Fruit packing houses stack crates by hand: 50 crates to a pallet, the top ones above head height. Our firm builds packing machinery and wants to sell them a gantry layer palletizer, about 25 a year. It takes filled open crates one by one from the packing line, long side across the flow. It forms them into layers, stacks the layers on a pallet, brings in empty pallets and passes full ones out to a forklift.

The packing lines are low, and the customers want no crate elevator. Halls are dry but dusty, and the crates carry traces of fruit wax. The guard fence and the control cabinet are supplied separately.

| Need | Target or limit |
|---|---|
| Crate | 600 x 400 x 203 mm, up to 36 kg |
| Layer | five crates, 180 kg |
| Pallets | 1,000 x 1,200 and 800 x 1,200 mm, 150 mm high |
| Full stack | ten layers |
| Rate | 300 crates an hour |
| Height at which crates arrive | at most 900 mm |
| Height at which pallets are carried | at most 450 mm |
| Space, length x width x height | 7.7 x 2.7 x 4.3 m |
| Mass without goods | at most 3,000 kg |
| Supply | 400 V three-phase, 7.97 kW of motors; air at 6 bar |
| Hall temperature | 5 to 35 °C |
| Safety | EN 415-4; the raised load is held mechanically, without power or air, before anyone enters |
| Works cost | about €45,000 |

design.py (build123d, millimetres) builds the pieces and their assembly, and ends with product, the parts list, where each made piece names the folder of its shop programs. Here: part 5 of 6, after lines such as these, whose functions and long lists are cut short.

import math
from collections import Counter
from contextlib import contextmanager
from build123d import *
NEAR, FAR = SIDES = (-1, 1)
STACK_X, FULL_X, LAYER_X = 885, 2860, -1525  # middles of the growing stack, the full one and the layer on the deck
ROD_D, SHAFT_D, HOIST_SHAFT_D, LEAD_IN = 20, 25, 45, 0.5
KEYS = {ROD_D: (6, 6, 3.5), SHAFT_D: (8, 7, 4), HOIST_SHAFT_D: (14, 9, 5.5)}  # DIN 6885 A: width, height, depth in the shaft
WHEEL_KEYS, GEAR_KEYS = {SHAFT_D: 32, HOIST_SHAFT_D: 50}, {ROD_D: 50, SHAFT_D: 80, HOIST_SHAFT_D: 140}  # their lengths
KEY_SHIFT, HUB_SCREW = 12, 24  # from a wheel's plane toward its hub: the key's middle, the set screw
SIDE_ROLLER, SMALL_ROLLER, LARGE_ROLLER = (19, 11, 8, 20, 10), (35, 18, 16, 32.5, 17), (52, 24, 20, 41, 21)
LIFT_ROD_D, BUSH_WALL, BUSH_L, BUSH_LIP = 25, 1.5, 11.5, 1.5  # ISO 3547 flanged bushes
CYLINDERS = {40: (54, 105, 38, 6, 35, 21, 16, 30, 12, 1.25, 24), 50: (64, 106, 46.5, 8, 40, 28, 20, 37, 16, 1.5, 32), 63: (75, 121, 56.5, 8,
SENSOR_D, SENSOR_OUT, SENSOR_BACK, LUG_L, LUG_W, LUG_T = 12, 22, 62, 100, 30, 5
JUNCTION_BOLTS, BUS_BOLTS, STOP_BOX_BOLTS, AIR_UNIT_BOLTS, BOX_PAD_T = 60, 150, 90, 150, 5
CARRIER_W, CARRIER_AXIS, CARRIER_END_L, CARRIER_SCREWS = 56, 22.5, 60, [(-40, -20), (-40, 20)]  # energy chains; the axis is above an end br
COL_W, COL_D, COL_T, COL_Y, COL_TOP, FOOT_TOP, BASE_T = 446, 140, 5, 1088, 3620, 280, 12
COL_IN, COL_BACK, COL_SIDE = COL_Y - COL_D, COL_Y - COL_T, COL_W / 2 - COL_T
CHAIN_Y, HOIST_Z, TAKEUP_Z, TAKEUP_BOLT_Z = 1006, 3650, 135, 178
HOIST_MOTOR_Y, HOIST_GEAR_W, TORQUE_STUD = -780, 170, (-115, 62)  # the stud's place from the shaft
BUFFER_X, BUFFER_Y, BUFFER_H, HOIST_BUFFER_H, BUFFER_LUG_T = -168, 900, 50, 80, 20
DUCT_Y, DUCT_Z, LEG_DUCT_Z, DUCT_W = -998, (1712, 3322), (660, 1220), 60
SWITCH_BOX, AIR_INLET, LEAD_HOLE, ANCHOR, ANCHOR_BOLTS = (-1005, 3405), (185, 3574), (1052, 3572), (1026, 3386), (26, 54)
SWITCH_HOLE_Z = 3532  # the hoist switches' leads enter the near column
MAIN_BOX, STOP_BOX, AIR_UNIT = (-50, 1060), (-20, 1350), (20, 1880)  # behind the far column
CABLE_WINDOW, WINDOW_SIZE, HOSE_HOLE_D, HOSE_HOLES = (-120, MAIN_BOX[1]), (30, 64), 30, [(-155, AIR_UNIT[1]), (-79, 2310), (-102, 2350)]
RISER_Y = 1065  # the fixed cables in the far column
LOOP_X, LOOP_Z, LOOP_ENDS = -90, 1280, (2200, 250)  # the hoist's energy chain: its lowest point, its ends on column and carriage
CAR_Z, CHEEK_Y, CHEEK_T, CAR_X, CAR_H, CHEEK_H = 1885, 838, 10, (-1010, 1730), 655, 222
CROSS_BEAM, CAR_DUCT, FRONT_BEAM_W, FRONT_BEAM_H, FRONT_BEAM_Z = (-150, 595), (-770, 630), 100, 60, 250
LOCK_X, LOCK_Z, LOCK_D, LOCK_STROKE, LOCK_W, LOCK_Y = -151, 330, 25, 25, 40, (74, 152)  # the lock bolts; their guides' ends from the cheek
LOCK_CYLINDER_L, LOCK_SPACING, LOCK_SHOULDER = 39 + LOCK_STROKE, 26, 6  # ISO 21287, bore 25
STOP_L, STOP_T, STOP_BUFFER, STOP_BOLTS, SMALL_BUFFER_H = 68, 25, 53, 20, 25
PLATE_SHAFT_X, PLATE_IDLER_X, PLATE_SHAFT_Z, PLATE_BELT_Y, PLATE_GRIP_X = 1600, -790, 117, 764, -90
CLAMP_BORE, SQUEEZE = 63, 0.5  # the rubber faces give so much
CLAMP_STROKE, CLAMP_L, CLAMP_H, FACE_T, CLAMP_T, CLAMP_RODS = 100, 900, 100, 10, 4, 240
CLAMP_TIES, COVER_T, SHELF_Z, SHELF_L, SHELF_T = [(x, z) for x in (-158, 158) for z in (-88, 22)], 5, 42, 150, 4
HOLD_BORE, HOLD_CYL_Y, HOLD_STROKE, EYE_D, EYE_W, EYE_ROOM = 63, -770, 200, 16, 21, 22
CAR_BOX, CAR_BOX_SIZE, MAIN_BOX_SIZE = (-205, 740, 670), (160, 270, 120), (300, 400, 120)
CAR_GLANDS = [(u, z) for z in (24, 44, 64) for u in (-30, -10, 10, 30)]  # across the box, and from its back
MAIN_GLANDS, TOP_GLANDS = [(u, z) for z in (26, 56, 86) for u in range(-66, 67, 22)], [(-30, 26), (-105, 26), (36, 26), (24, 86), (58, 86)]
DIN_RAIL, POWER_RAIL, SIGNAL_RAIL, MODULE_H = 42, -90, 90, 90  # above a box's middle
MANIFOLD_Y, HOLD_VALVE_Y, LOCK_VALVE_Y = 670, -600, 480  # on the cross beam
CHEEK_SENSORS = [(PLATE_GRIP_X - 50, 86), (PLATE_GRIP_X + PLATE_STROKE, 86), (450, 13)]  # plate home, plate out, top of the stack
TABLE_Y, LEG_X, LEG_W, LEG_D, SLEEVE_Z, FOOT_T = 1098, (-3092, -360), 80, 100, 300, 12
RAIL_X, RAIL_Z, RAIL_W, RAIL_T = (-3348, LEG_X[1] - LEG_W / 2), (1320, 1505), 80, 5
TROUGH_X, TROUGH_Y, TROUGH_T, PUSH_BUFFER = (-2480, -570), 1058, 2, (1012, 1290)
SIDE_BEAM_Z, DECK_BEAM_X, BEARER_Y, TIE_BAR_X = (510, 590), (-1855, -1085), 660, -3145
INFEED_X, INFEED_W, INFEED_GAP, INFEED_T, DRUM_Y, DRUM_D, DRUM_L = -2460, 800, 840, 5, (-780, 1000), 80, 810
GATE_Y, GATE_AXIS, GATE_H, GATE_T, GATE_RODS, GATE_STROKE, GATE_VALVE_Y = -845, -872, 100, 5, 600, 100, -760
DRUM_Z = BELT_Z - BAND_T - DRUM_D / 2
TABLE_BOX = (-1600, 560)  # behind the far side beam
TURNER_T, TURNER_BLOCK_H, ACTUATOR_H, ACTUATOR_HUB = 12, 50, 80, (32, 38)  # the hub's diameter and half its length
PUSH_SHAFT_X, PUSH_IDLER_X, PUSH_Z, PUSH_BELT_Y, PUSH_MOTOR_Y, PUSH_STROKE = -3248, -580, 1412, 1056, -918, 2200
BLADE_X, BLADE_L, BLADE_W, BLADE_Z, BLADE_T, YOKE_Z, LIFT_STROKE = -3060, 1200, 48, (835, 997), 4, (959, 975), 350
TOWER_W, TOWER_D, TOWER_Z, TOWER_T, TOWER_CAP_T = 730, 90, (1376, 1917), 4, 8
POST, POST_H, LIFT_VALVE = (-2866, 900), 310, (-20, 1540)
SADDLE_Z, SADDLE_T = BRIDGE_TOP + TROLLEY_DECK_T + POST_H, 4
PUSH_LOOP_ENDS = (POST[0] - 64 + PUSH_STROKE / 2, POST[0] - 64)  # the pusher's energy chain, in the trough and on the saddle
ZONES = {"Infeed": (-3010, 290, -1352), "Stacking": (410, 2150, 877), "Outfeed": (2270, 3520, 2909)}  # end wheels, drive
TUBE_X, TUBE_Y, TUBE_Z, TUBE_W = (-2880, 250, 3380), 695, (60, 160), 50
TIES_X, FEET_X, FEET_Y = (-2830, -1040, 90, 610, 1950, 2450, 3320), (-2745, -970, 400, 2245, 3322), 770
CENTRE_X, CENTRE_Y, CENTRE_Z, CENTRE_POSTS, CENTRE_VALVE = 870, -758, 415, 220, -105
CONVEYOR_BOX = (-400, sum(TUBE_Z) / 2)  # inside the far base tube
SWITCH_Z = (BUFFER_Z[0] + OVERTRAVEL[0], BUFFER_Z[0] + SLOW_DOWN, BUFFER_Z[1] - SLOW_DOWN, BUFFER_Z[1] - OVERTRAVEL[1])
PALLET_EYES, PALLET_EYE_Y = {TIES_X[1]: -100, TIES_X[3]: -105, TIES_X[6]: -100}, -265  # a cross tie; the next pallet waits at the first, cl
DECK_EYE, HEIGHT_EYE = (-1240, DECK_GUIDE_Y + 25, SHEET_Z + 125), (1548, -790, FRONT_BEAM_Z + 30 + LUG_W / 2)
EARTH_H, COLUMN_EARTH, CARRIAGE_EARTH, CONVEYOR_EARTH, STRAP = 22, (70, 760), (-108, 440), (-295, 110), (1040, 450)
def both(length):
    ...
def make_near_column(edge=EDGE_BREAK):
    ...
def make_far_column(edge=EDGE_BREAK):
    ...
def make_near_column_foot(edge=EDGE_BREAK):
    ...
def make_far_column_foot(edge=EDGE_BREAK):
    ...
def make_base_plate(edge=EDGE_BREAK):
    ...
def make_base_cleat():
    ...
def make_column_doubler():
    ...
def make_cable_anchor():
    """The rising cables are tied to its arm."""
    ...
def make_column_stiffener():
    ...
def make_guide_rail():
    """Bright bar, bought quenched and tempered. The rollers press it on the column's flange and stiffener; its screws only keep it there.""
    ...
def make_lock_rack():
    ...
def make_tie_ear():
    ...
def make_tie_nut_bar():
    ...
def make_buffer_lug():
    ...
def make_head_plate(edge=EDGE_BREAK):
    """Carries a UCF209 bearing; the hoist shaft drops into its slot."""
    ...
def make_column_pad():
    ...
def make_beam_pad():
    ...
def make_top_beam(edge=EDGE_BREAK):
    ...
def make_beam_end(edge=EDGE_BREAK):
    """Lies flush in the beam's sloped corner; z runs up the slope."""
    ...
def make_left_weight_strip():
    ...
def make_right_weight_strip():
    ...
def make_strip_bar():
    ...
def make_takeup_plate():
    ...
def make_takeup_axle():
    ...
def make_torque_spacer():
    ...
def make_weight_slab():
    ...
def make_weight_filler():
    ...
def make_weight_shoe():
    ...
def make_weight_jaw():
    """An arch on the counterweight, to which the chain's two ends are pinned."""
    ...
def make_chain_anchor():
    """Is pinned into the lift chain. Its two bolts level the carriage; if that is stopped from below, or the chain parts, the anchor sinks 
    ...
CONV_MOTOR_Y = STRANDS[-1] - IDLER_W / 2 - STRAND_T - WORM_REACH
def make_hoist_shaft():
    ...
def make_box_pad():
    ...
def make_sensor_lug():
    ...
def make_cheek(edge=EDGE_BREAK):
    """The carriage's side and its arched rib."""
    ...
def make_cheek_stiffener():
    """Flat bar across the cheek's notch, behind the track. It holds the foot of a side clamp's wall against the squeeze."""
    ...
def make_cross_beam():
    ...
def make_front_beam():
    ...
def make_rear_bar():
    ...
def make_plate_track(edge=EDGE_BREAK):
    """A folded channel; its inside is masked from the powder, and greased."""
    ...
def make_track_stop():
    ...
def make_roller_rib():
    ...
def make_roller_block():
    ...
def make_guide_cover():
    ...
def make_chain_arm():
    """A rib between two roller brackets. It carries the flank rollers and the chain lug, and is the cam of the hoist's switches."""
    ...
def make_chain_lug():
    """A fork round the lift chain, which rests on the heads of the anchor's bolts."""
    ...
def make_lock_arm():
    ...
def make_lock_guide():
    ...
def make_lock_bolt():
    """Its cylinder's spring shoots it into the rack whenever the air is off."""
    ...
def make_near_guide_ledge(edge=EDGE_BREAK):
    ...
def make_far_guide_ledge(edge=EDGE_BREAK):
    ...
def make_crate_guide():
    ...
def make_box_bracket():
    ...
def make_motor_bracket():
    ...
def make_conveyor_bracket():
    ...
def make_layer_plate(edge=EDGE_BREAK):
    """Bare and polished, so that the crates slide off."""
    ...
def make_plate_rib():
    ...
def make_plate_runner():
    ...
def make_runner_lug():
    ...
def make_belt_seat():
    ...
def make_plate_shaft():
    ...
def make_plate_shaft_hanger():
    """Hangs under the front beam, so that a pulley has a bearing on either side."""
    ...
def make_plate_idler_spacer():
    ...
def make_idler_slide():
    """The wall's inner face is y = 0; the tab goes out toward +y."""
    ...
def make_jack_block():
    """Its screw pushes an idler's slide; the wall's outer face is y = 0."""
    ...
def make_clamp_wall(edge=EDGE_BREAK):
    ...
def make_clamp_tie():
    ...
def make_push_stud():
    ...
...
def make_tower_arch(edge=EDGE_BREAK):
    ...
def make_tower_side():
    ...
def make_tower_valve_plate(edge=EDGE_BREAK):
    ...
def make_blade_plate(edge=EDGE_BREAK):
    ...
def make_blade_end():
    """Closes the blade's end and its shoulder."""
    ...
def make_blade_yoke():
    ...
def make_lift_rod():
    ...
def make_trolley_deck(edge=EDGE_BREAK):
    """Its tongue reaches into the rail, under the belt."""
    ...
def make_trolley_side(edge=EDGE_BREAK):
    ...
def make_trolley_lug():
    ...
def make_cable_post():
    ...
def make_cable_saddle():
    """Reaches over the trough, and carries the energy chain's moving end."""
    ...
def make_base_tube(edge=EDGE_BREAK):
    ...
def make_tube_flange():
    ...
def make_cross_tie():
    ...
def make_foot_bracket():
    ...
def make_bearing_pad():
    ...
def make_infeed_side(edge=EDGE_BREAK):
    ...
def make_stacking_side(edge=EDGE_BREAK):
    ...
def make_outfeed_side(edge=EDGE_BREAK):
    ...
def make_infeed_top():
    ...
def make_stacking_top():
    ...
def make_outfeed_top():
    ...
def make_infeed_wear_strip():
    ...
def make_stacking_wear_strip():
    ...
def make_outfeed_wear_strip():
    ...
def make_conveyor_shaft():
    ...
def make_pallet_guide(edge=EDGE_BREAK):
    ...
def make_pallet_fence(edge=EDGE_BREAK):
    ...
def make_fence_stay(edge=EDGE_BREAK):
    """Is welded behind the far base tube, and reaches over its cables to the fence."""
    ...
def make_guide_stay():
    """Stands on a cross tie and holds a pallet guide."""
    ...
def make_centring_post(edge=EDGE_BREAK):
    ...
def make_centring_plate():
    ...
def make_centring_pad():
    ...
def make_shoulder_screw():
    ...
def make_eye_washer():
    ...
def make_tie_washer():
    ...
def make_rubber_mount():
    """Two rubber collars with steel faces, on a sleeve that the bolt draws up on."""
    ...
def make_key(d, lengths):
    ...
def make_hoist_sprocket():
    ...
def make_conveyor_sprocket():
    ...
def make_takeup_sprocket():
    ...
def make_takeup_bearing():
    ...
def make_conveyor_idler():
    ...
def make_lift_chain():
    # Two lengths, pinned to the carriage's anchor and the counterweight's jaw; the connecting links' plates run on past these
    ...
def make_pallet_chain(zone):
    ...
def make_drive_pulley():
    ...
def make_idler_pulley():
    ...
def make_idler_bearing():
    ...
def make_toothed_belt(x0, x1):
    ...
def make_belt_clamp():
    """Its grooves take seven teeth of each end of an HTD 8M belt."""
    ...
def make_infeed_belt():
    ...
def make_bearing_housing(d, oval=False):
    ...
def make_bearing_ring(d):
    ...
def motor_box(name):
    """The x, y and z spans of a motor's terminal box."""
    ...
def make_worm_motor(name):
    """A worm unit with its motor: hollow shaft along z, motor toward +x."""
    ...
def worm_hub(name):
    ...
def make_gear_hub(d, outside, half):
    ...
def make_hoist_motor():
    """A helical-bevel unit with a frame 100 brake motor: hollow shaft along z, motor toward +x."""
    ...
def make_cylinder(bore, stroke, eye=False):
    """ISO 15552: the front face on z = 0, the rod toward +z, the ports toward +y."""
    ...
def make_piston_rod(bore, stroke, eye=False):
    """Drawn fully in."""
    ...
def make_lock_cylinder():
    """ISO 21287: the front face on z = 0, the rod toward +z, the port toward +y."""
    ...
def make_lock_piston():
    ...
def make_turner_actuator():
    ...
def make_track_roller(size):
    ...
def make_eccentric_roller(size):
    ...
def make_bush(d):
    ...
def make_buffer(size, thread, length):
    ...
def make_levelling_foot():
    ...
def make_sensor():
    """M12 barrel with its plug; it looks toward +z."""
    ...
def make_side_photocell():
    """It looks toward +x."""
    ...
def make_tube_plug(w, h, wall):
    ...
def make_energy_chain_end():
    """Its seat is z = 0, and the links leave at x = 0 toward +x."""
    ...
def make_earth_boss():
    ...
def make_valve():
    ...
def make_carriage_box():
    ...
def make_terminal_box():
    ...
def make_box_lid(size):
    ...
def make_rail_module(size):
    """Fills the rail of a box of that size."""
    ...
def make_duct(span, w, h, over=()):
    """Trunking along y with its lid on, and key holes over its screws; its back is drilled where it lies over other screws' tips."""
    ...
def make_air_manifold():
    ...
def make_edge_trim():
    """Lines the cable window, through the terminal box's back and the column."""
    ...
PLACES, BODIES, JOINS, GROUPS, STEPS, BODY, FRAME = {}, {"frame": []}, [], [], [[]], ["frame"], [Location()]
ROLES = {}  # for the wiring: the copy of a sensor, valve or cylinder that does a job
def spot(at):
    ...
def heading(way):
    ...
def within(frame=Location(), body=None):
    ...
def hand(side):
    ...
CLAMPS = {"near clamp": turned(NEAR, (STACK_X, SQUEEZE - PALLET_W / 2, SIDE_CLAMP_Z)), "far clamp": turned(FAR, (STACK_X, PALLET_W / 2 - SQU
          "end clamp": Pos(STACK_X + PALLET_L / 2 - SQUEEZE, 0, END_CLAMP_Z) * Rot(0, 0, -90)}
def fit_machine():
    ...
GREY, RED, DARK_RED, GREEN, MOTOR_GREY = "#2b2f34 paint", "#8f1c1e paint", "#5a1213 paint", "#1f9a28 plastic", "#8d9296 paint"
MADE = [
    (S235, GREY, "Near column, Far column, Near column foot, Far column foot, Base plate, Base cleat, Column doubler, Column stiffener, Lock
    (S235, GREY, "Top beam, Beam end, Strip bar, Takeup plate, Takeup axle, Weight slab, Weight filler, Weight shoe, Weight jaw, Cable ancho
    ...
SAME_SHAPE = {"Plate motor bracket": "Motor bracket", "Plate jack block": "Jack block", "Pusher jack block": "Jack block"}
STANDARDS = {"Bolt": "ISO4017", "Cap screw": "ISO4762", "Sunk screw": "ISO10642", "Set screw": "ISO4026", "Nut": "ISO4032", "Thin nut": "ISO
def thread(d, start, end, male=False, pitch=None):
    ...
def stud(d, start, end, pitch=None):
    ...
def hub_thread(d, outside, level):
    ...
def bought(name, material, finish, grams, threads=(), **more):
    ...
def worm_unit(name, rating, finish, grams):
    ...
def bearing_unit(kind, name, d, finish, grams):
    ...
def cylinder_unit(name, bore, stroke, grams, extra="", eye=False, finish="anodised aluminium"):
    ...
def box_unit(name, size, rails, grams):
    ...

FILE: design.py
def pieces():
    hoist = "helical-bevel gear motor 400 V 3 kW, 19:1, with spring brake and encoder, hollow shaft 45, thermal protector, IP55"
    torque = -TORQUE_STUD[0], -TORQUE_STUD[1]
    takeup, idler, turner = "idler sprocket 12B-1, 21 teeth, on sealed ball bearing", "idler timing pulley HTD 8M, 32 teeth, on sealed ball bearings", "rotary vane air actuator 90 degrees, 10 N m at 6 bar, hollow shaft 20 with keyway, with valve"
    bolt = f"ISO 21287 compact air cylinder 25 x {LOCK_STROKE}, single-acting, rod pushed out by its spring, with a two-point reed switch, 6 bar"
    made = {name: {"folder": SAME_SHAPE.get(name, name).lower().replace(" ", "_"), "material": material, "finish": finish}
            for material, finish, names in MADE for name in names.split(", ")}
    standard = {name: {"bought": f"{STANDARDS[kind]} {name.split()[-1]}"} for name in PLACES if (kind := name.rpartition(" ")[0]) in STANDARDS}
    return {
        **made, **standard,
        "Hoist motor": bought(hoist, "cast iron", MOTOR_GREY, 58000, [thread(16, (*torque, HOIST_GEAR_W / 2), (*torque, HOIST_GEAR_W / 2 - 32))]),
        "Hoist motor hub": bought(hoist, "steel", "steel", 2400, hub_thread(HOIST_SHAFT_D, 65, HOIST_GEAR_W / 2 + 7)),
        **worm_unit("Plate", "0.75 kW, 10:1, with brake and encoder", MOTOR_GREY, 16000),
        **worm_unit("Pusher", "0.55 kW, 15:1, with brake and encoder", MOTOR_GREY, 15000),
        **worm_unit("Conveyor", "1.1 kW, 40:1", GREY, 21000),
        **worm_unit("Infeed", "0.37 kW, 15:1", "#0a5a80 paint", 9500),
        **bearing_unit("Hoist", "four-bolt flange ball bearing UCF209, 45 mm bore", HOIST_SHAFT_D, GREY, 2100),
        **bearing_unit("Square", "four-bolt flange ball bearing UCF205, 25 mm bore", SHAFT_D, "black paint", 740),
        **bearing_unit("Green", "two-bolt flange ball bearing to ISO 3228, 25 mm bore, set screw lock, M10 bolts 99 apart, green", SHAFT_D, "#1f9a35 paint", 560),
        **bearing_unit("Black", "two-bolt flange ball bearing to ISO 3228, 25 mm bore, set screw lock, M10 bolts 99 apart, black", SHAFT_D, "black paint", 560),
        **cylinder_unit("Clamp", CLAMP_BORE, CLAMP_STROKE, 1600, ", with pilot check"),
        **cylinder_unit("Row stop", 40, GATE_STROKE, 760, finish=GREY),
        "Lock cylinder": bought(bolt, "aluminium", "anodised aluminium", 190),
        "Lock piston": bought(bolt, "chromed steel C45", "chrome", 55, stud(8, LOCK_SHOULDER, LOCK_SHOULDER + 16)),
        **cylinder_unit("Centring", 40, CLAMP_STROKE, 760, ", non-rotating rod"),
        **cylinder_unit("Holding", HOLD_BORE, HOLD_STROKE, 2500, ", with rear eye, rod eye and pilot check", True),
        **cylinder_unit("Lift", 50, LIFT_STROKE, 2200, ", with pilot check"),
        "Turner actuator": bought(turner, "aluminium", "anodised aluminium", 800),
        "Turner spindle": bought(turner, "steel", "steel", 300, hub_thread(ROD_D, ACTUATOR_HUB[0], ACTUATOR_HUB[1] + 5)),
        "Hoist sprocket": bought("sprocket 12B-1, 21 teeth, bore 45, keyway 14", "steel C45", "steel", 1700, hub_thread(HOIST_SHAFT_D, 72, HUB_SCREW)),
        "Conveyor sprocket": bought("sprocket 12B-1, 15 teeth, bore 25, keyway 8", "steel C45", "steel", 750, hub_thread(SHAFT_D, 50, HUB_SCREW / 2)),
        "Takeup sprocket": bought(takeup, "steel C45", "steel", 950),
        "Takeup bearing": bought(takeup, "bearing steel 100Cr6", "steel", 110),
        "Conveyor idler": bought("idler sprocket 12B-1, 15 teeth, on sealed ball bearing, bore 16", "steel C45", "#45484c paint", 560),
        "Lift chain": bought("roller chain 12B-1, simplex, two lengths of 384 pitches in all, with four connecting links", "steel", "grey steel", 8900),
        **{zone + " chain": bought(f"roller chain 12B-1, straight plates, {zone.lower()} zone", "steel", "#45484c paint", round(2.5 * (x1 - x0) + 600)) for zone, (x0, x1, _) in ZONES.items()},
        "Drive pulley": bought("timing pulley HTD 8M, 32 teeth, 20 mm belt, bore 25, keyway", "steel", "blackened steel", 1000, hub_thread(SHAFT_D, 50, HUB_SCREW)),
        "Idler pulley": bought(idler, "aluminium", "black paint", 350),
        "Idler bearing": bought(idler, "bearing steel 100Cr6", "steel", 60),
        "Plate belt": bought("timing belt HTD 8M, 20 wide, steel cords, open, 5036 long", "rubber", "black rubber", 620, flexible=True),
        "Pusher belt": bought("timing belt HTD 8M, 20 wide, steel cords, open, 5592 long", "rubber", "black rubber", 690, flexible=True),
        "Infeed belt": bought("PVC conveyor belt, two-ply, 800 wide, with V-guide 10 x 6, laced", "rubber", "#066a96 plastic", 7300, flexible=True),
        "Key 8": bought("parallel key DIN6885 A 8 x 7 x 32", "steel C45", "steel", 13),
        "Key 14": bought("parallel key DIN6885 A 14 x 9 x 50", "steel C45", "steel", 46),
        **{f"Long key {KEYS[d][0]}": bought(f"parallel key DIN6885 A {KEYS[d][0]} x {KEYS[d][1]} x {GEAR_KEYS[d]}", "steel C45", "steel", grams) for d, grams in zip(GEAR_KEYS, (14, 34, 135))},
        **{name + " roller": bought(f"{kind}{d}-PP, sealed needle bearing", "bearing steel 100Cr6", "steel", grams, stud(shank, threaded - length, -length, pitch))
           for name, kind, (d, _, shank, length, threaded), pitch, grams in (
               ("Side", "stud track roller KR", SIDE_ROLLER, 1.25, 29), ("Small", "stud track roller KR", SMALL_ROLLER, 1.5, 170),
               ("Under", "eccentric stud track roller KRE", SMALL_ROLLER, 1.5, 180), ("Large", "eccentric stud track roller KRE", LARGE_ROLLER, 1.5, 480))},
        "Belt clamp": bought("toothed clamp plate for both ends of an HTD 8M belt, 20 wide", "aluminium", "aluminium", 120),
        "Bush": bought("flanged composite bush 20 x 23 x 11.5, flange 30", "mild steel strip with sintered bronze and PTFE lining", "tin-plated steel", 12),
        "Lift bush": bought("flanged composite bush 25 x 28 x 11.5, flange 35", "mild steel strip with sintered bronze and PTFE lining", "tin-plated steel", 15),
        "Eye washer": {"bought": "ISO7089 M16"},
        "Earth boss": bought("weld-on earth stud M8, with screw and ring terminal", "steel", "zinc steel", 65),
        "Large buffer": bought("rubber buffer 50 x 50, stud M10 cut to 11", "rubber", "black rubber", 150, stud(10, 0, -11)),
        "Small buffer": bought("rubber buffer 25 x 25, stud M6", "rubber", "black rubber", 22, stud(6, 0, -18)),
        "Shoulder screw": bought("shoulder screw ISO 7379 16 x 25, M12", "steel", "blackened steel", 85, stud(12, 0, -18)),
        "Tie washer": {"bought": "ISO7089 M10"},
        "Hoist buffer": bought("cellular polyurethane buffer 80 x 80, stud M12", "rubber", "black rubber", 350, stud(12, 0, -BUFFER_LUG_T)),
        "Rubber mount": bought("rubber collar mount with steel sleeve, M8, for an 18 mm hole in 6 mm plate", "rubber", "black rubber", 20),
        "Energy chain end": bought("end bracket of an energy chain, 48 x 25 inside, sold with its links", "PA6", "black plastic", 28),
        "Levelling foot": bought("levelling foot M16 x 160 with square anchor plate", "steel", GREY, 1350, stud(16, 24, 180)),
        "Tube plug": bought("ribbed tube plug 50 x 50", "HDPE", "light grey plastic", 15),
        "Leg plug": bought("ribbed tube plug 100 x 80", "HDPE", "#2b2f34 plastic", 45),
        "Beam plug": bought("ribbed tube plug 120 x 40", "HDPE", "#2b2f34 plastic", 30),
        "Proximity switch": bought("inductive proximity sensor M12, 8 mm on all metals, 24 V PNP, with M12 plug", "brass", "#c8782a plastic", 40, stud(SENSOR_D, SENSOR_OUT, -28, 1)),
        "Photocell": bought("photoelectric sensor M12, 24 V PNP, with M12 plug", "brass", "#c8782a plastic", 40, stud(SENSOR_D, SENSOR_OUT, -28, 1)),
        "Home photocell": bought("photoelectric sensor M12, background suppression at 30 mm, 24 V PNP, with M12 plug", "brass", "#c8782a plastic", 40, stud(SENSOR_D, SENSOR_OUT, -28, 1)),
        "Side photocell": bought("photoelectric sensor M12, right-angle optics, 24 V PNP, with M12 plug", "brass", "#c8782a plastic", 45, stud(SENSOR_D, SENSOR_OUT, -28, 1)),
        "Valve": bought("5/2 double solenoid valve G1/4, 24 V 2 W, with regulator", "aluminium", "aluminium", 280),
        "Lock valve": bought("3/2 solenoid valve G1/4, two channels in series, vents when off, 24 V 2 W", "aluminium", "aluminium", 280),
        **box_unit("Carriage box", CAR_BOX_SIZE, [DIN_RAIL], 1400), **box_unit("Terminal box", MAIN_BOX_SIZE, [POWER_RAIL, SIGNAL_RAIL], 3000),
        "Remote IO": bought("fieldbus I/O terminal block 24 V, 24 inputs, 16 outputs 0.5 A", "PC", "grey plastic", 300),
        "Terminal strip": bought("plug-in terminal block, socket for the cabinet's supply cables, 500 V 24 A, pitch 5.2, 30 poles and 12 earth", "PA6", "grey plastic", 450),
        "Signal strip": bought("plug-in double-deck terminal block, socket for the cabinet's 24 V and signal cables, pitch 5.2, 84 poles", "PA6", "grey plastic", 600),
        "Column duct": bought("cable trunking 60 x 60", "steel", GREY, 2900),
        "Leg duct": bought("cable trunking 40 x 40", "steel", GREY, 700),
        "Carriage duct": bought("cable trunking 80 x 20", "steel", "#4c4b49 paint", 2000),
        "Junction box": bought("terminal junction box 24 V, eight poles", "PA6", "white plastic", 90),
        "Bus module": bought("fieldbus I/O module IP67, 24 V, eight M12 sockets, 16 inputs, 8 outputs 0.5 A", "PA6", "black plastic", 280),
        "Stop button": bought("emergency stop button in a box with fixing lugs, 24 V, two NC contacts", "PC", "yellow plastic", 180),
        "Air unit": bought("air service unit G1/4: shut-off valve, 24 V dump valve, filter-regulator with gauge, five outlets, 6 bar", "aluminium", "aluminium", 1100),
        "Air manifold": bought("air manifold with push-in ports, one inlet 10, five outlets 8", "aluminium", "aluminium", 140),
        "Grommet": bought("open grommet, 30 mm hole, 5 mm wall, bore 24", "rubber", "black rubber", 4),
        "Edge trim": bought("oval grommet, 94 x 30 hole, 8 mm wall", "rubber", "black rubber", 9),
        "Air inlet": bought("elbow bulkhead air coupling, M12 x 1", "brass", "nickel", 110, stud(12, 0, -13, 1)),
        "Crate": bought("fruit crate 600 x 400", "HDPE", "#31478f plastic", 1800, prop=True),
        "Cartons": bought("four cartons of fruit", "card", "#6b5b4d paint", 18000, prop=True),
        "Pallet": bought("block pallet 1000 x 1200", "pine", "#5a3c20 paint", 28000, prop=True),
    }


def copies(name, shape):
    return [Compound.cast(shape.wrapped.Moved(place.wrapped)) for place in PLACES[name]]


# Cables and hoses, tied along the steelwork

CABLES, _ = [], None
HYBRID, POWER, TRUNK, LEAD, REED = 12, 9, 8, 5, 3  # motor with brake and encoder; plain motor; 24 V and bus; one sensor or valve; reed switches
MAIN_HOSE, HOSE, PORT_HOSE = 10, 8, 6
BEND = 3.3  # diameters, where a line is fixed


def cable(d, *route, finish="black rubber"):
    """Runs through these corners. A _ keeps that coordinate, a body's name hands the rest to that body, and a number is the radius of the next bends (0: the usual one)."""
    corners, body, radius = [], BODY[-1], 0
    for item in route:
        if isinstance(item, str):
            body = item
        elif isinstance(item, (int, float)):
            radius = item
        else:
            corners.append((body, Vector(*[tuple(corners[-1][1])[k] if v is None else v for k, v in enumerate(item)]), radius or BEND * d))
    ways = [(b[1] - a[1]).normalized() for a, b in zip(corners, corners[1:])]
    through = []
    for (body, p, radius), a, b in zip(corners, ways[:1] + ways, ways + ways[-1:]):
        back = round(radius * (a - b).length / (a + b).length, 3)
        through += [[body, spot(p + way * reach), heading(way)] for reach, way in {-back: a, back: b}.items()]
    CABLES.append({"d": d, "finish": finish, "through": through})


def hose(d, *route):
    cable(d, *route, finish="#1c2a3c plastic")


def earth_wire(*route):
    cable(LEAD, *route, finish="green-yellow plastic")


def links(*route):
    cable(CARRIER_W / 2, *route, finish="black plastic")


def on(name, *points):
    """Points of a copy, or of the copy in that role, given in its own coordinates."""
    piece, number = ROLES.get(name, name).rsplit("-", 1)
    return [(FRAME[-1].inverse() * PLACES[piece][int(number) - 1] * Pos(p)).position for p in points]


def reeds(cylinder, bore, stroke, reach, *route):
    """The front reed switch's lead runs along the barrel's slot to the rear one, and the two go on together."""
    cap, length = CYLINDERS[bore][0], CYLINDERS[bore][1] + stroke
    cable(REED, *on(cylinder, (3 - cap / 2, 0, -69), (3 - cap / 2, 0, 69 - length)))
    cable(REED, *on(cylinder, *[(-cap / 2 - off, 0, 55 - length) for off in (0, reach)]), *route)


def second_coil(valve):
    """A valve's lead goes on from one solenoid to the other."""
    cable(REED, *on(valve, (53, 11, 16), (53, 26, 16), (-53, 26, 16), (-53, 11, 16)))


def plug(role):
    """The tail of a sensor's plug, and the first corner behind it."""
    return on(role, *[(0, 0, -SENSOR_BACK - off) for off in (0, 18)])


def gland(box, glands, number, rail, side=-1):
    """From a terminal into line with a gland; the deepest glands' cables pass over the other rail."""
    (u, depth), edge = glands[number], rail + side * MODULE_H / 2
    return on(box, (u, edge, 64), (u, edge + side * 70, depth)) if depth > 64 else on(box, (u, edge, depth))


def below(number, rail=POWER_RAIL):
    return gland("Terminal box-1", MAIN_GLANDS, number, rail) + ([(_, _, 720), (_, COL_Y + 26, 620)] if rail == SIGNAL_RAIL else [])


def above(number, rail):
    return gland("Terminal box-1", TOP_GLANDS, number, rail, 1)


def into_column(x, rail):
    """From a terminal strip through the box's back into the far column."""
    return (x, COL_Y + 60, MAIN_BOX[1] + rail - math.copysign(MODULE_H / 2, rail)), (_, _, CABLE_WINDOW[1] - 3), (_, RISER_Y, _)


def over_head(side):
    """Up the far column, over its head plate, and along the top beam."""
    return (_, _, 3500), (_, 968, 3660), (_, _, 3775), (_, side, _)


def hoist_loop(high):
    """Through the hoist's energy chain, and so high up the carriage."""
    fixed, moving = COL_BACK - CARRIER_AXIS, CHEEK_Y + CARRIER_AXIS
    return (_, fixed, LOOP_ENDS[0] - 5), "hoist", (fixed - moving) / 2 - 0.5, (_, _, LOOP_Z), (_, moving, _), 0, (_, _, CAR_Z + high)


def pusher_loop(x):
    """Through the pusher's energy chain, and so far along the saddle."""
    low, high = RAIL_Z[1] + TROUGH_T + CARRIER_AXIS, SADDLE_Z + SADDLE_T + CARRIER_AXIS
    return (PUSH_LOOP_ENDS[0] - 5, _, low), "pusher", (high - low) / 2 - 0.5, (PUSH_LOOP_ENDS[1] - 110, _, _), (_, _, high), 0, (x, _, _)


def air_outlet(v, depth, reach):
    return on("Air unit-1", (-65, v, depth), (-65 - reach, v, depth))

def wire_portal():
    def to_carriage(hole, high):
        """Up the back of the far column, in through a grommet, and down into the energy chain."""
        return ((_, _, 1340), (_, COL_Y + 14, 1500), (_, _, 2080), (_, COL_Y + 56, 2200), (_, _, HOSE_HOLES[hole][1] + 3), (_, COL_BACK - CARRIER_AXIS, _), *hoist_loop(high))

    for x in both(CARRIER_W / 2):
        links((LOOP_X + x, COL_BACK - CARRIER_AXIS, LOOP_ENDS[0]), *hoist_loop(LOOP_ENDS[1]))
    cable(HYBRID, *into_column(-130, POWER_RAIL), *over_head(HOIST_MOTOR_Y + 125), (_, _, HOIST_Z + 55))
    cable(HYBRID, *above(3, POWER_RAIL), *to_carriage(1, 355), (40, 866, _), (_, _, CAR_Z + 250), (1100, _, _), (_, _, CAR_Z + 60), (_, 950, _), *on("Plate motor-1", (motor_box("Plate")[0][1], -55, 12)))
    cable(TRUNK, *above(2, SIGNAL_RAIL), *to_carriage(1, 380), (-20, _, _), (_, CAR_BOX[1] + 30, _), (CAR_BOX[0] - 24, _, _), *gland("Carriage box-1", CAR_GLANDS, 0, DIN_RAIL))
    cable(LEAD, *above(0, SIGNAL_RAIL), (_, _, STOP_BOX[1] - 34))
    cable(LEAD, *above(1, SIGNAL_RAIL), (_, _, AIR_UNIT[1] - 28))
    earth_wire(*below(7), (_, _, COLUMN_EARTH[1]), (COLUMN_EARTH[0], _, _), (_, COL_Y + EARTH_H, _))
    earth_wire(*below(13), (_, _, CONVEYOR_EARTH[1]), (CONVEYOR_EARTH[0], _, _), (_, TUBE_Y + TUBE_W / 2 + EARTH_H, _))
    earth_wire(*above(4, POWER_RAIL), *to_carriage(2, CARRIAGE_EARTH[1] - 7))
    for s in SIDES:
        earth_wire((-COL_W / 2 - EARTH_H, s * STRAP[0], STRAP[1]), (LEG_X[1] + LEG_W / 2 + EARTH_H, _, _))
    box_x = -COL_W / 2 - 15
    to_box = lambda off: ((_, _, 3530), (_, SWITCH_BOX[0] + off, 3460), (_, _, SWITCH_BOX[1] + 23))
    cable(TRUNK, *into_column(-144, SIGNAL_RAIL), *over_head(-968), (_, _, LEAD_HOLE[1] + 6), (_, -LEAD_HOLE[0], _), (box_x - 6, _, _), *to_box(-17))
    for k, z in enumerate(SWITCH_Z):
        cable(LEAD, *plug(f"hoist at {z}"), (_, 5 * k - 7.5 - LEAD_HOLE[0], _), (235, _, _), (_, _, SWITCH_HOLE_Z), (100, _, _),
              (-60, _, LEAD_HOLE[1] - 3), (box_x, _, _), *to_box(8 * k - 6))
    hose(MAIN_HOSE, (AIR_INLET[0], 13 - COL_Y, AIR_INLET[1]), (_, -958, _), (-150, _, _), (_, _, 3775), (HOSE_HOLES[0][0], 968, _), (_, _, 3660), (_, RISER_Y, 3500),
         (_, _, AIR_UNIT[1]), (_, COL_Y + 46, _), (AIR_UNIT[0] - 65, _, _))
    hose(MAIN_HOSE, *air_outlet(-14, 44, 40), (_, _, HOSE_HOLES[2][1] + 2), (HOSE_HOLES[2][0] + 4, _, _), (_, COL_BACK - CARRIER_AXIS, _), *hoist_loop(400), (-4, _, _), (_, MANIFOLD_Y + 28, _),
         *on("manifold", (28, -195, 13), (28, -16, 13)))


def wire_carriage():
    def from_box(number, lane):
        """Down from a gland, under the cross beam, and out through the far cheek's window."""
        return *gland("Carriage box-1", CAR_GLANDS, number, DIN_RAIL), (_, _, 478 - 6 * (number // 4)), (1 - 6 * lane, _, _), (_, CHEEK_Y + 5, _)

    def along_beam(number):
        """Down from a gland, and through the trunking to the near side."""
        return *gland("Carriage box-1", CAR_GLANDS, number, DIN_RAIL), (_, _, 500), (_, 650, _), (_, _, CAR_H - 10), (CROSS_BEAM[0] + 20 * number - 210, _, _), (_, CAR_DUCT[0] - 20, _), (-84, _, _)

    def onward(lane, z):
        """Along the far cheek and onto the front beam."""
        return (_, _, z), (1380, _, _), (1470, _, FRONT_BEAM_Z + 38 + 10 * (lane % 2) + 6 * (lane > 3)), (1540 + 14 * lane, _, _)

    def from_manifold(lane):
        return *on("manifold", (0, 10 * lane - 10, 26)), (-46, _, _), (_, 778 + 10 * lane, _), (_, _, 440), (15 + 10 * lane, _, _), (_, CHEEK_Y + 14, _)

    def to_solenoid(name, high):
        return on(name, (100, -130, high), (100, -130, 16), (100, 0, 16), (68, 0, 16))

    def to_supply(name, high):
        return on(name, (0, -75, high), (0, -75, 13), (0, -16, 13))

    (near, far, end), holding, locks = (name + " valve" for name in CLAMPS), "holding valve", "lock valve"
    cable(LEAD, *from_box(1, 0), (_, _, 242), (STACK_X + 100, _, _), *to_solenoid(far, 81))
    cable(LEAD, *from_box(2, 1), *onward(0, 252), (_, -740, _), (STACK_X - 100, _, _), *to_solenoid(near, 127))
    cable(LEAD, *from_box(3, 2), *onward(1, 262), (_, -100, _), *to_solenoid(end, 97))
    hose(HOSE, *from_manifold(2), (_, _, 242), (STACK_X, _, _), *to_supply(far, 81))
    hose(HOSE, *from_manifold(1), *onward(2, 252), (_, -750, _), (STACK_X, _, _), *to_supply(near, 127))
    hose(HOSE, *from_manifold(0), *onward(3, 262), (_, 0, _), *to_supply(end, 97))
    axis = -SHELF_Z - SHELF_T
    for clamp, name in zip(CLAMPS, (near, far, end)):
        reeds(clamp, CLAMP_BORE, CLAMP_STROKE, 44.5, *on(name, (82, -120, axis), (82, -120, 16), (82, -7, 16), (68, -7, 16)))
        for s, port in ((NEAR, -165), (FAR, 24)):
            hose(PORT_HOSE, *on(name, (11 * s, 0, 40), (11 * s, 0, 62), (55 * s, -125, 62), (55 * s, -125, axis - 72), (0, port, axis - 72), (0, port, axis - 49.5)))
    behind = plug("stack top")[1].Y
    cable(LEAD, *from_box(4, 3), (_, _, 150), (_, behind, _), (CHEEK_SENSORS[0][0], _, _), *plug("plate home")[::-1])
    cable(LEAD, *from_box(5, 4), (_, _, -6), (_, behind, _), (CHEEK_SENSORS[1][0], _, _), *plug("plate out")[::-1])
    cable(LEAD, *from_box(6, 5), (_, _, 0), (_, behind, _), (400, _, _), *plug("stack top")[::-1])
    cable(LEAD, *from_box(8, 6), *onward(5, 269), (_, -660, _), (1645, -700, HEIGHT_EYE[2]), (_, -806, _), *plug("layer height")[::-1])
    for role, route in (("far slack", (*from_box(9, 7), (_, _, 420))), ("near slack", (*along_beam(10), (_, _, CAR_H + 25)))):
        tail, corner = plug(role)
        cable(LEAD, *route, (_, corner.Y, _), (corner.X, _, _), corner, tail)
    cable(LEAD, *along_beam(11), (_, _, CROSS_BEAM[1]), (_, HOLD_VALVE_Y - 68, _))
    cable(LEAD, *gland("Carriage box-1", CAR_GLANDS, 7, DIN_RAIL), (_, _, 490), *on(locks, (100, -105, 16), (100, 0, 16), (68, 0, 16)))
    for name, u, drop in ((holding, 0, 60), (locks, -14, 45)):
        hose(HOSE, *on("manifold", (u, -16, 13), (u, -drop, 13)), *on(name, (0, -drop, 13), (0, -16, 13)))
    for s, level in ((NEAR, CAR_H + 12), (FAR, 460)):  # over the near cheek, and through the far one's window
        port, switch = on(hand(s) + " lock", (0, LOCK_W / 2 + 12, -8), (0, LOCK_W / 2, -45))
        onto = lambda p: ((_, _, level), (_, p.Y, _), *([(_, _, 460)] if s == NEAR else []), (LOCK_X, _, _), p)
        hose(PORT_HOSE, *on(locks, (11 * s, 0, 40), (11 * s, 0, 66)), *onto(port))
        cable(REED, *on(locks, (53 * s, 0, 30), (53 * s, 0, 74)), *onto(switch))
    with within(body="holding cylinder"):
        reeds("holding piston", HOLD_BORE, HOLD_STROKE, 14.5, *on("holding piston", (-52, 0, -200), (-52, 60, -130)), "hoist", *on(holding, (-140, -70, 16), (-140, -7, 16), (-68, -7, 16)))
    for s, port in ((NEAR, -16), (FAR, -305)):
        hose(PORT_HOSE, *on(holding, (11 * s, 0, 40), (11 * s, 0, 62), (11 * s, -70 - 4 * s, 62)), "holding cylinder", *on("holding piston", (60, 72, port), (0, 72, port), (0, 49.5, port)))
    for name in (near, far, end, holding, locks):
        second_coil(name)


def wire_table():
    def to_box(socket, z):
        """Behind the far side beam and down into its bus module."""
        x, y = TABLE_BOX[0] + 16 * socket - 48, TABLE_Y + 13 + 7 * (socket % 3)
        return (_, y, z), (x, _, _), (_, _, TABLE_BOX[1] + 25)

    def to_bridge(off):
        """Up beside the far leg, along the trough, through the energy chain, along the saddle, down the post and under the bridge."""
        return ((LEG_X[1] - 60 + off, _, _), (_, _, trough), (_, TROUGH_Y + off, _), *pusher_loop(POST[0] + off), (_, POST[1], _), (_, _, 1320 - off))

    def under_belt(x):
        """From behind the far side beam to the row stop's valve."""
        return (x, _, _), (_, 1000, _), (_, _, SIDE_BEAM_Z[1] - 22)

    trough, module_end, stop_valve = RAIL_Z[1] + TROUGH_T + CARRIER_AXIS, TABLE_BOX[0] + BUS_BOLTS / 2 - 7, "row stop valve"
    for y in both(CARRIER_W / 2):
        links((PUSH_LOOP_ENDS[0], TROUGH_Y + y, trough), *pusher_loop(PUSH_LOOP_ENDS[1]))
    cable(POWER, *below(6), (_, _, 528), (-2985, _, _), (_, _, 882), (_, 826, _), (_, _, DRUM_Z - motor_box("Infeed")[1][0]))
    cable(HYBRID, *below(5), (_, _, 516), (LEG_X[0], _, _), (_, _, 1290), (-3180, _, _), (_, 990, _), (_, _, 1485), (_, PUSH_MOTOR_Y, _), (_, _, PUSH_Z + motor_box("Pusher")[0][0]))
    cable(TRUNK, *below(18, SIGNAL_RAIL), (_, _, TABLE_BOX[1] - 18), (module_end, _, _))
    cable(LEAD, *plug("pusher home"), (-3335, _, RAIL_Z[0] - 4), (_, TABLE_Y + 13, _), (LEG_X[0] + 25, _, _), (_, _, 604), *to_box(0, _)[1:])
    cable(LEAD, *plug("row's end"), (_, _, 660), (_, -590, _), (-1930, _, _), *to_box(1, _))
    actuator = lambda u: on("Turner actuator-1", (u, 32, 10 - ACTUATOR_H))[0]
    cable(LEAD, actuator(12), *to_box(2, _))
    cable(LEAD, *plug("layer on the deck"), (_, _, 620), *to_box(3, _))
    cable(LEAD, *plug("gap to the carriage"), (_, _, 645), (-1175, _, _), (_, _, 610), *to_box(4, _))
    cable(LEAD, *plug("pusher end"), (_, _, 1270), (LEG_X[1], TABLE_Y + 27, 1170), (_, _, 603), *to_box(5, _)[1:])
    cable(LEAD, (TABLE_BOX[0] + 48, TABLE_Y + 13, TABLE_BOX[1] + 25), (_, _, 640), *under_belt(INFEED_X + 110), (_, GATE_VALVE_Y, _), *on(stop_valve, (110, 0, 16), (68, 0, 16)))
    cable(LEAD, (module_end, TABLE_Y + 20, TABLE_BOX[1] + 15), *to_bridge(5), (_, 90, _), (_, _, 1375), *on("lift valve", (110, -165, 16), (110, 0, 16), (68, 0, 16)))
    hose(HOSE, *air_outlet(-14, 20, 40), (_, _, 720), *to_bridge(-4), (_, LIFT_VALVE[0], _), (_, _, 1380), *on("lift valve", (0, -160, 13), (0, -16, 13)))
    hose(HOSE, *air_outlet(14, 44, 70), (_, _, actuator(-12).Z), (actuator(-12).X, _, _), actuator(-12))
    hose(HOSE, *air_outlet(0, 32, 85), (_, _, 680), *under_belt(INFEED_X), (_, GATE_VALVE_Y + 45, _), *on(stop_valve, (0, -45, 13), (0, -16, 13)))
    reeds("row stop", 40, GATE_STROKE, 73, (_, GATE_VALVE_Y, _), *on(stop_valve, (-100, 0, 16), (-68, 0, 16)))
    hose(PORT_HOSE, *on(stop_valve, (11, 0, 40), (11, 0, 75)), *on("row stop", (0, 65, -75), (0, 65, -16), (0, 39, -16)))
    hose(PORT_HOSE, *on(stop_valve, (-11, 0, 40), (-11, 0, 100)), *on("row stop", (0, 80, -189), (0, 39, -189)))
    second_coil(stop_valve)
    with within(body="pusher"):
        reeds("pusher lift", 50, LIFT_STROKE, 33, (_, 64, _), (_, _, LIFT_VALVE[1] + 7), (_, LIFT_VALVE[0] + 68, _))
        for s, port in ((NEAR, -16), (FAR, -440)):
            hose(PORT_HOSE, *on("lift valve", (11 * s, 0, 40), (11 * s, 0, 62)), (_, _, TOWER_Z[0] - port), (_, 70, _), *on("pusher lift", (0, 70, port), (0, 44, port)))
        second_coil("lift valve")


def wire_conveyor():
    def onto_tube(lane):
        return (_, _, TUBE_Z[1] + 45 - 12 * lane), (-235 - 12 * lane, _, _), (_, 900, _), (_, 800, TUBE_Z[1] + 5), (_, TUBE_Y + 20 - 10 * lane, _)

    module_start, module_end = (CONVEYOR_BOX[0] + s * (BUS_BOLTS / 2 - 7) for s in SIDES)
    for lane in range(len(ZONES)):
        x = on(f"Conveyor motor-{3 - lane}", (218, 0, 0))[0].X
        cable(POWER, *below(3 - lane), *onto_tube(lane), (x, _, _), (_, 650, _), (_, 590, 152), (_, CONV_MOTOR_Y + motor_box("Conveyor")[2][1], _))
    cable(TRUNK, *below(14, SIGNAL_RAIL), *onto_tube(3), (CONVEYOR_BOX[0] + 60, 655, _), (CONVEYOR_BOX[0], _, _), (_, _, CONVEYOR_BOX[1] + 25))
    for k, x in enumerate(PALLET_EYES):
        cable(LEAD, *plug(f"pallet at {x}"), (_, 645 + 6 * k, 88), (module_start if x < CONVEYOR_BOX[0] else module_end, _, _))
    cable(LEAD, *plug("pallet in place"), (_, _, 95), (_, 645, _), (module_end, _, _))
    cable(LEAD, *plug("short pallet in place"), (_, _, 101), (_, 648, _), (module_end, _, _))
    cable(LEAD, (module_end, 655, 100), (680, _, _), (_, -600, _), (_, _, TUBE_Z[0] - 4), (_, CENTRE_Y - 16, _), (_, _, CENTRE_Z + CENTRE_VALVE), (CENTRE_X - 68, _, _))
    hose(HOSE, *air_outlet(14, 20, 55), (_, _, TUBE_Z[0] - 5), (TIES_X[3], _, _), (_, CENTRE_Y - 13, _), (CENTRE_X, _, _), (_, _, CENTRE_Z + CENTRE_VALVE - 16))
    reeds("centring", 40, CLAMP_STROKE, 15, (CENTRE_X - 84, _, _), (_, CENTRE_Y - 16, _), (_, _, CENTRE_Z + CENTRE_VALVE + 7), (CENTRE_X - 68, _, _))
    for s, port in ((NEAR, -189), (FAR, -16)):
        hose(PORT_HOSE, *on("centring valve", (11 * s, 0, 40), (11 * s, 0, 70 - 5 * s)), (CENTRE_X + 65, _, _), (_, _, CENTRE_Z), *on("centring", (0, 65, port), (0, 39, port)))
    second_coil("centring valve")


def wire_machine():
    wire_portal()
    with within(Pos(0, 0, CAR_Z), "hoist"):
        wire_carriage()
    wire_table()
    wire_conveyor()
    return CABLES


if __name__ == "__main__":
    fit_machine()
    assembly = Compound(children=[
        *copies("Base tube", make_base_tube()),  # Base tube
        *copies("Tube flange", make_tube_flange()),  # Tube flange
        *copies("Cross tie", make_cross_tie()),  # Cross tie
        *copies("Foot bracket", make_foot_bracket()),  # Foot bracket
        *copies("Infeed side", make_infeed_side()),  # Infeed side
        *copies("Infeed top", make_infeed_top()),  # Infeed top
        *copies("Bearing pad", make_bearing_pad()),  # Bearing pad
        *copies("Conveyor bracket", make_conveyor_bracket()),  # Conveyor bracket
        *copies("Stacking side", make_stacking_side()),  # Stacking side
        *copies("Stacking top", make_stacking_top()),  # Stacking top
        *copies("Outfeed side", make_outfeed_side()),  # Outfeed side
        *copies("Outfeed top", make_outfeed_top()),  # Outfeed top
        *copies("Guide stay", make_guide_stay()),  # Guide stay
        *copies("Pallet guide", make_pallet_guide()),  # Pallet guide
        *copies("Fence stay", make_fence_stay()),  # Fence stay
        *copies("Pallet fence", make_pallet_fence()),  # Pallet fence
        *copies("Box pad", make_box_pad()),  # Box pad
        *copies("Sensor lug", make_sensor_lug()),  # Sensor lug
        *copies("Centring post", make_centring_post()),  # Centring post
        *copies("Centring plate", make_centring_plate()),  # Centring plate
        *copies("Infeed wear strip", make_infeed_wear_strip()),  # Infeed wear strip
        *copies("Conveyor shaft", make_conveyor_shaft()),  # Conveyor shaft
        *copies("Stacking wear strip", make_stacking_wear_strip()),  # Stacking wear strip
        *copies("Outfeed wear strip", make_outfeed_wear_strip()),  # Outfeed wear strip
        *copies("Centring pad", make_centring_pad()),  # Centring pad
        *copies("Far column", make_far_column()),  # Far column
        *copies("Far column foot", make_far_column_foot()),  # Far column foot
        *copies("Column stiffener", make_column_stiffener()),  # Column stiffener
        *copies("Lock rack", make_lock_rack()),  # Lock rack
        *copies("Tie ear", make_tie_ear()),  # Tie ear
        *copies("Tie nut bar", make_tie_nut_bar()),  # Tie nut bar
        *copies("Guide rail", make_guide_rail()),  # Guide rail
        *copies("Buffer lug", make_buffer_lug()),  # Buffer lug
        *copies("Column pad", make_column_pad()),  # Column pad
        *copies("Head plate", make_head_plate()),  # Head plate
        *copies("Base plate", make_base_plate()),  # Base plate
        *copies("Base cleat", make_base_cleat()),  # Base cleat
        *copies("Column doubler", make_column_doubler()),  # Column doubler
        *copies("Cable anchor", make_cable_anchor()),  # Cable anchor
        *copies("Left weight strip", make_left_weight_strip()),  # Left weight strip
        *copies("Right weight strip", make_right_weight_strip()),  # Right weight strip
        *copies("Strip bar", make_strip_bar()),  # Strip bar
        *copies("Takeup plate", make_takeup_plate()),  # Takeup plate
        *copies("Takeup axle", make_takeup_axle()),  # Takeup axle
        *copies("Weight slab", make_weight_slab()),  # Weight slab
        *copies("Weight filler", make_weight_filler()),  # Weight filler
        *copies("Weight shoe", make_weight_shoe()),  # Weight shoe
        *copies("Weight jaw", make_weight_jaw()),  # Weight jaw
        *copies("Cross beam", make_cross_beam()),  # Cross beam
        *copies("Rear bar", make_rear_bar()),  # Rear bar
        *copies("Front beam", make_front_beam()),  # Front beam
        *copies("Plate shaft hanger", make_plate_shaft_hanger()),  # Plate shaft hanger
        *copies("Cheek", make_cheek()),  # Cheek
        *copies("Cheek stiffener", make_cheek_stiffener()),  # Cheek stiffener
        *copies("Plate track", make_plate_track()),  # Plate track
        *copies("Near guide ledge", make_near_guide_ledge()),  # Near guide ledge
        *copies("Far guide ledge", make_far_guide_ledge()),  # Far guide ledge
        *copies("Roller block", make_roller_block()),  # Roller block
        *copies("Roller rib", make_roller_rib()),  # Roller rib
        *copies("Guide cover", make_guide_cover()),  # Guide cover
        *copies("Chain arm", make_chain_arm()),  # Chain arm
        *copies("Chain lug", make_chain_lug()),  # Chain lug
        *copies("Chain anchor", make_chain_anchor()),  # Chain anchor
        *copies("Lock arm", make_lock_arm()),  # Lock arm
        *copies("Lock guide", make_lock_guide()),  # Lock guide
        *copies("Lock bolt", make_lock_bolt()),  # Lock bolt
        *copies("Clamp wall", make_clamp_wall()),  # Clamp wall
        *copies("Clamp tie", make_clamp_tie()),  # Clamp tie
        *copies("Base post", make_base_post()),  # Base post
        *copies("Box bracket", make_box_bracket()),  # Box bracket
        *copies("Plate motor bracket", make_motor_bracket()),  # Plate motor bracket
        *copies("Layer plate", make_layer_plate()),  # Layer plate
        *copies("Plate rib", make_plate_rib()),  # Plate rib
        *copies("Plate runner", make_plate_runner()),  # Plate runner
        *copies("Belt seat", make_belt_seat()),  # Belt seat
        *copies("Runner lug", make_runner_lug()),  # Runner lug
        *copies("Clamp bar", make_clamp_bar()),  # Clamp bar
        *copies("Push stud", make_push_stud()),  # Push stud
        *copies("Clamp rod", make_clamp_rod()),  # Clamp rod
        *copies("Clamp face", make_clamp_face()),  # Clamp face
        *copies("Clamp cover", make_clamp_cover()),  # Clamp cover
        *copies("Valve shelf", make_valve_shelf()),  # Valve shelf
        *copies("Plate shaft", make_plate_shaft()),  # Plate shaft
        *copies("Track stop", make_track_stop()),  # Track stop
        *copies("Crate guide", make_crate_guide()),  # Crate guide
        *copies("Idler slide", make_idler_slide()),  # Idler slide
        *copies("Plate idler spacer", make_plate_idler_spacer()),  # Plate idler spacer
        *copies("Plate jack block", make_jack_block()),  # Plate jack block
        *copies("Holding bar", make_holding_bar()),  # Holding bar
        *copies("Holding stub", make_holding_stub()),  # Holding stub
        *copies("Holding arm", make_holding_arm()),  # Holding arm
        *copies("Arm post", make_arm_post()),  # Arm post
        *copies("Pivot sleeve", make_pivot_sleeve()),  # Pivot sleeve
        *copies("Near column", make_near_column()),  # Near column
        *copies("Near column foot", make_near_column_foot()),  # Near column foot
        *copies("Hoist shaft", make_hoist_shaft()),  # Hoist shaft
        *copies("Torque spacer", make_torque_spacer()),  # Torque spacer
        *copies("Top beam", make_top_beam()),  # Top beam
        *copies("Beam pad", make_beam_pad()),  # Beam pad
        *copies("Beam end", make_beam_end()),  # Beam end
        *copies("Side beam", make_side_beam()),  # Side beam
        *copies("Leg sleeve", make_leg_sleeve()),  # Leg sleeve
        *copies("Inner leg", make_inner_leg()),  # Inner leg
        *copies("Leg foot", make_leg_foot()),  # Leg foot
        *copies("Buffer pad", make_buffer_pad()),  # Buffer pad
        *copies("Near rail", make_near_rail()),  # Near rail
        *copies("Upper tie", make_upper_tie()),  # Upper tie
        *copies("Lower tie", make_lower_tie()),  # Lower tie
        *copies("Upper packer", make_upper_packer()),  # Upper packer
        *copies("Lower packer", make_lower_packer()),  # Lower packer
        *copies("Far rail", make_far_rail()),  # Far rail
        *copies("Chain trough", make_chain_trough()),  # Chain trough
        *copies("Low cross beam", make_low_cross_beam()),  # Low cross beam
        *copies("Tie bar", make_tie_bar()),  # Tie bar
        *copies("Deck beam", make_deck_beam()),  # Deck beam
        *copies("Belt bearer", make_belt_bearer()),  # Belt bearer
        *copies("Row stop guide", make_row_stop_guide()),  # Row stop guide
        *copies("Row stop plate", make_row_stop_plate()),  # Row stop plate
        *copies("Row stop", make_row_stop()),  # Row stop
        *copies("Row stop rod", make_row_stop_rod()),  # Row stop rod
        *copies("Belt side", make_belt_side()),  # Belt side
        *copies("Slider bed", make_slider_bed()),  # Slider bed
        *copies("Bed rib", make_bed_rib()),  # Bed rib
        *copies("Belt foot", make_belt_foot()),  # Belt foot
        *copies("Belt jack lug", make_belt_jack_lug()),  # Belt jack lug
        *copies("Motor bracket", make_motor_bracket()),  # Motor bracket
        *copies("Turner bracket", make_turner_bracket()),  # Turner bracket
        *copies("Turner stop", make_turner_stop()),  # Turner stop
        *copies("Deck", make_deck()),  # Deck
        *copies("Deck rib", make_deck_rib()),  # Deck rib
        *copies("Deck liner", make_deck_liner()),  # Deck liner
        *copies("Leg insert", make_leg_insert()),  # Leg insert
        *copies("Leg nut bar", make_leg_nut_bar()),  # Leg nut bar
        *copies("Deck guide", make_deck_guide()),  # Deck guide
        *copies("Deck guide foot", make_deck_guide_foot()),  # Deck guide foot
        *copies("Cable tray", make_cable_tray()),  # Cable tray
        *copies("Drum tube", make_drum_tube()),  # Drum tube
        *copies("Drum disc", make_drum_disc()),  # Drum disc
        *copies("Idle drum shaft", make_idle_drum_shaft()),  # Idle drum shaft
        *copies("Drive drum shaft", make_drive_drum_shaft()),  # Drive drum shaft
        *copies("Turner arm", make_turner_arm()),  # Turner arm
        *copies("Turner shaft", make_turner_shaft()),  # Turner shaft
        *copies("Bridge", make_bridge()),  # Bridge
        *copies("Tower base", make_tower_base()),  # Tower base
        *copies("Tower arch", make_tower_arch()),  # Tower arch
        *copies("Tower side", make_tower_side()),  # Tower side
        *copies("Tower cap", make_tower_cap()),  # Tower cap
        *copies("Bush plate", make_bush_plate()),  # Bush plate
        *copies("Tower valve plate", make_tower_valve_plate()),  # Tower valve plate
        *copies("Blade yoke", make_blade_yoke()),  # Blade yoke
        *copies("Blade plate", make_blade_plate()),  # Blade plate
        *copies("Blade end", make_blade_end()),  # Blade end
        *copies("Lift rod", make_lift_rod()),  # Lift rod
        *copies("Trolley deck", make_trolley_deck()),  # Trolley deck
        *copies("Trolley side", make_trolley_side()),  # Trolley side
        *copies("Trolley lug", make_trolley_lug()),  # Trolley lug
        *copies("Cable post", make_cable_post()),  # Cable post
        *copies("Cable saddle", make_cable_saddle()),  # Cable saddle
        *copies("Pusher shaft", make_pusher_shaft()),  # Pusher shaft
        *copies("Pusher idler spacer", make_pusher_idler_spacer()),  # Pusher idler spacer
        *copies("Pusher jack block", make_jack_block()),  # Pusher jack block
        *copies("End beam", make_end_beam()),  # End beam
        *copies("Rail cleat", make_rail_cleat()),  # Rail cleat
        *copies("Pusher shaft web", make_pusher_shaft_web()),  # Pusher shaft web
        *copies("Motor pad", make_motor_pad()),  # Motor pad
        *copies("Earth boss", make_earth_boss()),  # Earth boss
        *copies("Levelling foot", make_levelling_foot()),  # Levelling foot
        *copies("Conveyor idler", make_conveyor_idler()),  # Conveyor idler
        *copies("Key 8", make_key(SHAFT_D, WHEEL_KEYS)),  # Key 8
        *copies("Long key 8", make_key(SHAFT_D, GEAR_KEYS)),  # Long key 8
        *copies("Conveyor sprocket", make_conveyor_sprocket()),  # Conveyor sprocket
        *copies("Conveyor motor", make_worm_motor("Conveyor")),  # Conveyor motor
        *copies("Conveyor motor hub", make_gear_hub(SHAFT_D, 40, worm_hub("Conveyor"))),  # Conveyor motor hub
        *copies("Green bearing", make_bearing_housing(SHAFT_D, True)),  # Green bearing
        *copies("Green bearing ring", make_bearing_ring(SHAFT_D)),  # Green bearing ring
        *copies("Infeed chain", make_pallet_chain("Infeed")),  # Infeed chain
        *copies("Stacking chain", make_pallet_chain("Stacking")),  # Stacking chain
        *copies("Outfeed chain", make_pallet_chain("Outfeed")),  # Outfeed chain

        *copies("Centring cylinder", make_cylinder(40, CLAMP_STROKE)),  # Centring cylinder
        *copies("Centring piston", make_piston_rod(40, CLAMP_STROKE)),  # Centring piston
        *copies("Valve", make_valve()),  # Valve
        *copies("Lock valve", make_valve()),  # Lock valve
        *copies("Photocell", make_sensor()),  # Photocell
        *copies("Home photocell", make_sensor()),  # Home photocell
        *copies("Takeup bearing", make_takeup_bearing()),  # Takeup bearing
        *copies("Takeup sprocket", make_takeup_sprocket()),  # Takeup sprocket
        *copies("Large buffer", make_buffer(BUFFER_H, 10, 11)),  # Large buffer
        *copies("Hoist buffer", make_buffer(HOIST_BUFFER_H, 12, BUFFER_LUG_T)),  # Hoist buffer
        *copies("Proximity switch", make_sensor()),  # Proximity switch
        *copies("Side roller", make_track_roller(SIDE_ROLLER)),  # Side roller
        *copies("Small roller", make_track_roller(SMALL_ROLLER)),  # Small roller
        *copies("Under roller", make_eccentric_roller(SMALL_ROLLER)),  # Under roller
        *copies("Bush", make_bush(ROD_D)),  # Bush
        *copies("Lift bush", make_bush(LIFT_ROD_D)),  # Lift bush
        *copies("Clamp cylinder", make_cylinder(CLAMP_BORE, CLAMP_STROKE)),  # Clamp cylinder
        *copies("Clamp piston", make_piston_rod(CLAMP_BORE, CLAMP_STROKE)),  # Clamp piston
        *copies("Lock cylinder", make_lock_cylinder()),  # Lock cylinder
        *copies("Lock piston", make_lock_piston()),  # Lock piston
        *copies("Drive pulley", make_drive_pulley()),  # Drive pulley
        *copies("Small buffer", make_buffer(SMALL_BUFFER_H, 6, 18)),  # Small buffer
        *copies("Square bearing", make_bearing_housing(SHAFT_D)),  # Square bearing
        *copies("Square bearing ring", make_bearing_ring(SHAFT_D)),  # Square bearing ring
        *copies("Plate motor", make_worm_motor("Plate")),  # Plate motor
        *copies("Plate motor hub", make_gear_hub(SHAFT_D, 40, worm_hub("Plate"))),  # Plate motor hub
        *copies("Idler bearing", make_idler_bearing()),  # Idler bearing
        *copies("Idler pulley", make_idler_pulley()),  # Idler pulley
        *copies("Plate belt", make_toothed_belt(PLATE_IDLER_X, PLATE_SHAFT_X)),  # Plate belt
        *copies("Belt clamp", make_belt_clamp()),  # Belt clamp
        *copies("Air manifold", make_air_manifold()),  # Air manifold
        *copies("Black bearing", make_bearing_housing(SHAFT_D, True)),  # Black bearing
        *copies("Black bearing ring", make_bearing_ring(SHAFT_D)),  # Black bearing ring
        *copies("Holding cylinder", make_cylinder(HOLD_BORE, HOLD_STROKE, True)),  # Holding cylinder
        *copies("Holding piston", make_piston_rod(HOLD_BORE, HOLD_STROKE, True)),  # Holding piston
        *copies("Shoulder screw", make_shoulder_screw()),  # Shoulder screw
        *copies("Eye washer", make_eye_washer()),  # Eye washer
        *copies("Tie washer", make_tie_washer()),  # Tie washer
        *copies("Rubber mount", make_rubber_mount()),  # Rubber mount
        *copies("Energy chain end", make_energy_chain_end()),  # Energy chain end
        *copies("Large roller", make_eccentric_roller(LARGE_ROLLER)),  # Large roller
        *copies("Carriage box", make_carriage_box()),  # Carriage box
        *copies("Remote IO", make_rail_module(CAR_BOX_SIZE)),  # Remote IO
        *copies("Carriage box lid", make_box_lid(CAR_BOX_SIZE)),  # Carriage box lid
        *copies("Carriage duct", make_duct(CAR_DUCT, 80, 20)),  # Carriage duct
        *copies("Key 14", make_key(HOIST_SHAFT_D, WHEEL_KEYS)),  # Key 14
        *copies("Long key 14", make_key(HOIST_SHAFT_D, GEAR_KEYS)),  # Long key 14
        *copies("Hoist motor", make_hoist_motor()),  # Hoist motor
        *copies("Hoist motor hub", make_gear_hub(HOIST_SHAFT_D, 65, HOIST_GEAR_W / 2 + 2)),  # Hoist motor hub
        *copies("Hoist bearing", make_bearing_housing(HOIST_SHAFT_D)),  # Hoist bearing
        *copies("Hoist bearing ring", make_bearing_ring(HOIST_SHAFT_D)),  # Hoist bearing ring
        *copies("Hoist sprocket", make_hoist_sprocket()),  # Hoist sprocket
        *copies("Lift chain", make_lift_chain()),  # Lift chain
        *copies("Tube plug", make_tube_plug(50, 50, 2)),  # Tube plug
        *copies("Beam plug", make_tube_plug(120, 40, 3)),  # Beam plug
        *copies("Leg plug", make_tube_plug(LEG_W, LEG_D, 4)),  # Leg plug
        *copies("Leg duct", make_duct(LEG_DUCT_Z, 40, 40)),  # Leg duct
        *copies("Infeed motor", make_worm_motor("Infeed")),  # Infeed motor
        *copies("Infeed motor hub", make_gear_hub(SHAFT_D, 40, worm_hub("Infeed"))),  # Infeed motor hub
        *copies("Infeed belt", make_infeed_belt()),  # Infeed belt
        *copies("Row stop cylinder", make_cylinder(40, GATE_STROKE)),  # Row stop cylinder
        *copies("Row stop piston", make_piston_rod(40, GATE_STROKE)),  # Row stop piston
        *copies("Turner actuator", make_turner_actuator()),  # Turner actuator
        *copies("Turner spindle", make_gear_hub(ROD_D, *ACTUATOR_HUB)),  # Turner spindle
        *copies("Long key 6", make_key(ROD_D, GEAR_KEYS)),  # Long key 6
        *copies("Side photocell", make_side_photocell()),  # Side photocell
        *copies("Lift cylinder", make_cylinder(50, LIFT_STROKE)),  # Lift cylinder
        *copies("Lift piston", make_piston_rod(50, LIFT_STROKE)),  # Lift piston
        *copies("Pusher motor", make_worm_motor("Pusher")),  # Pusher motor
        *copies("Pusher motor hub", make_gear_hub(SHAFT_D, 40, worm_hub("Pusher"))),  # Pusher motor hub
        *copies("Pusher belt", make_toothed_belt(PUSH_SHAFT_X, PUSH_IDLER_X)),  # Pusher belt
        *copies("Terminal box", make_terminal_box()),  # Terminal box
        *copies("Edge trim", make_edge_trim()),  # Edge trim
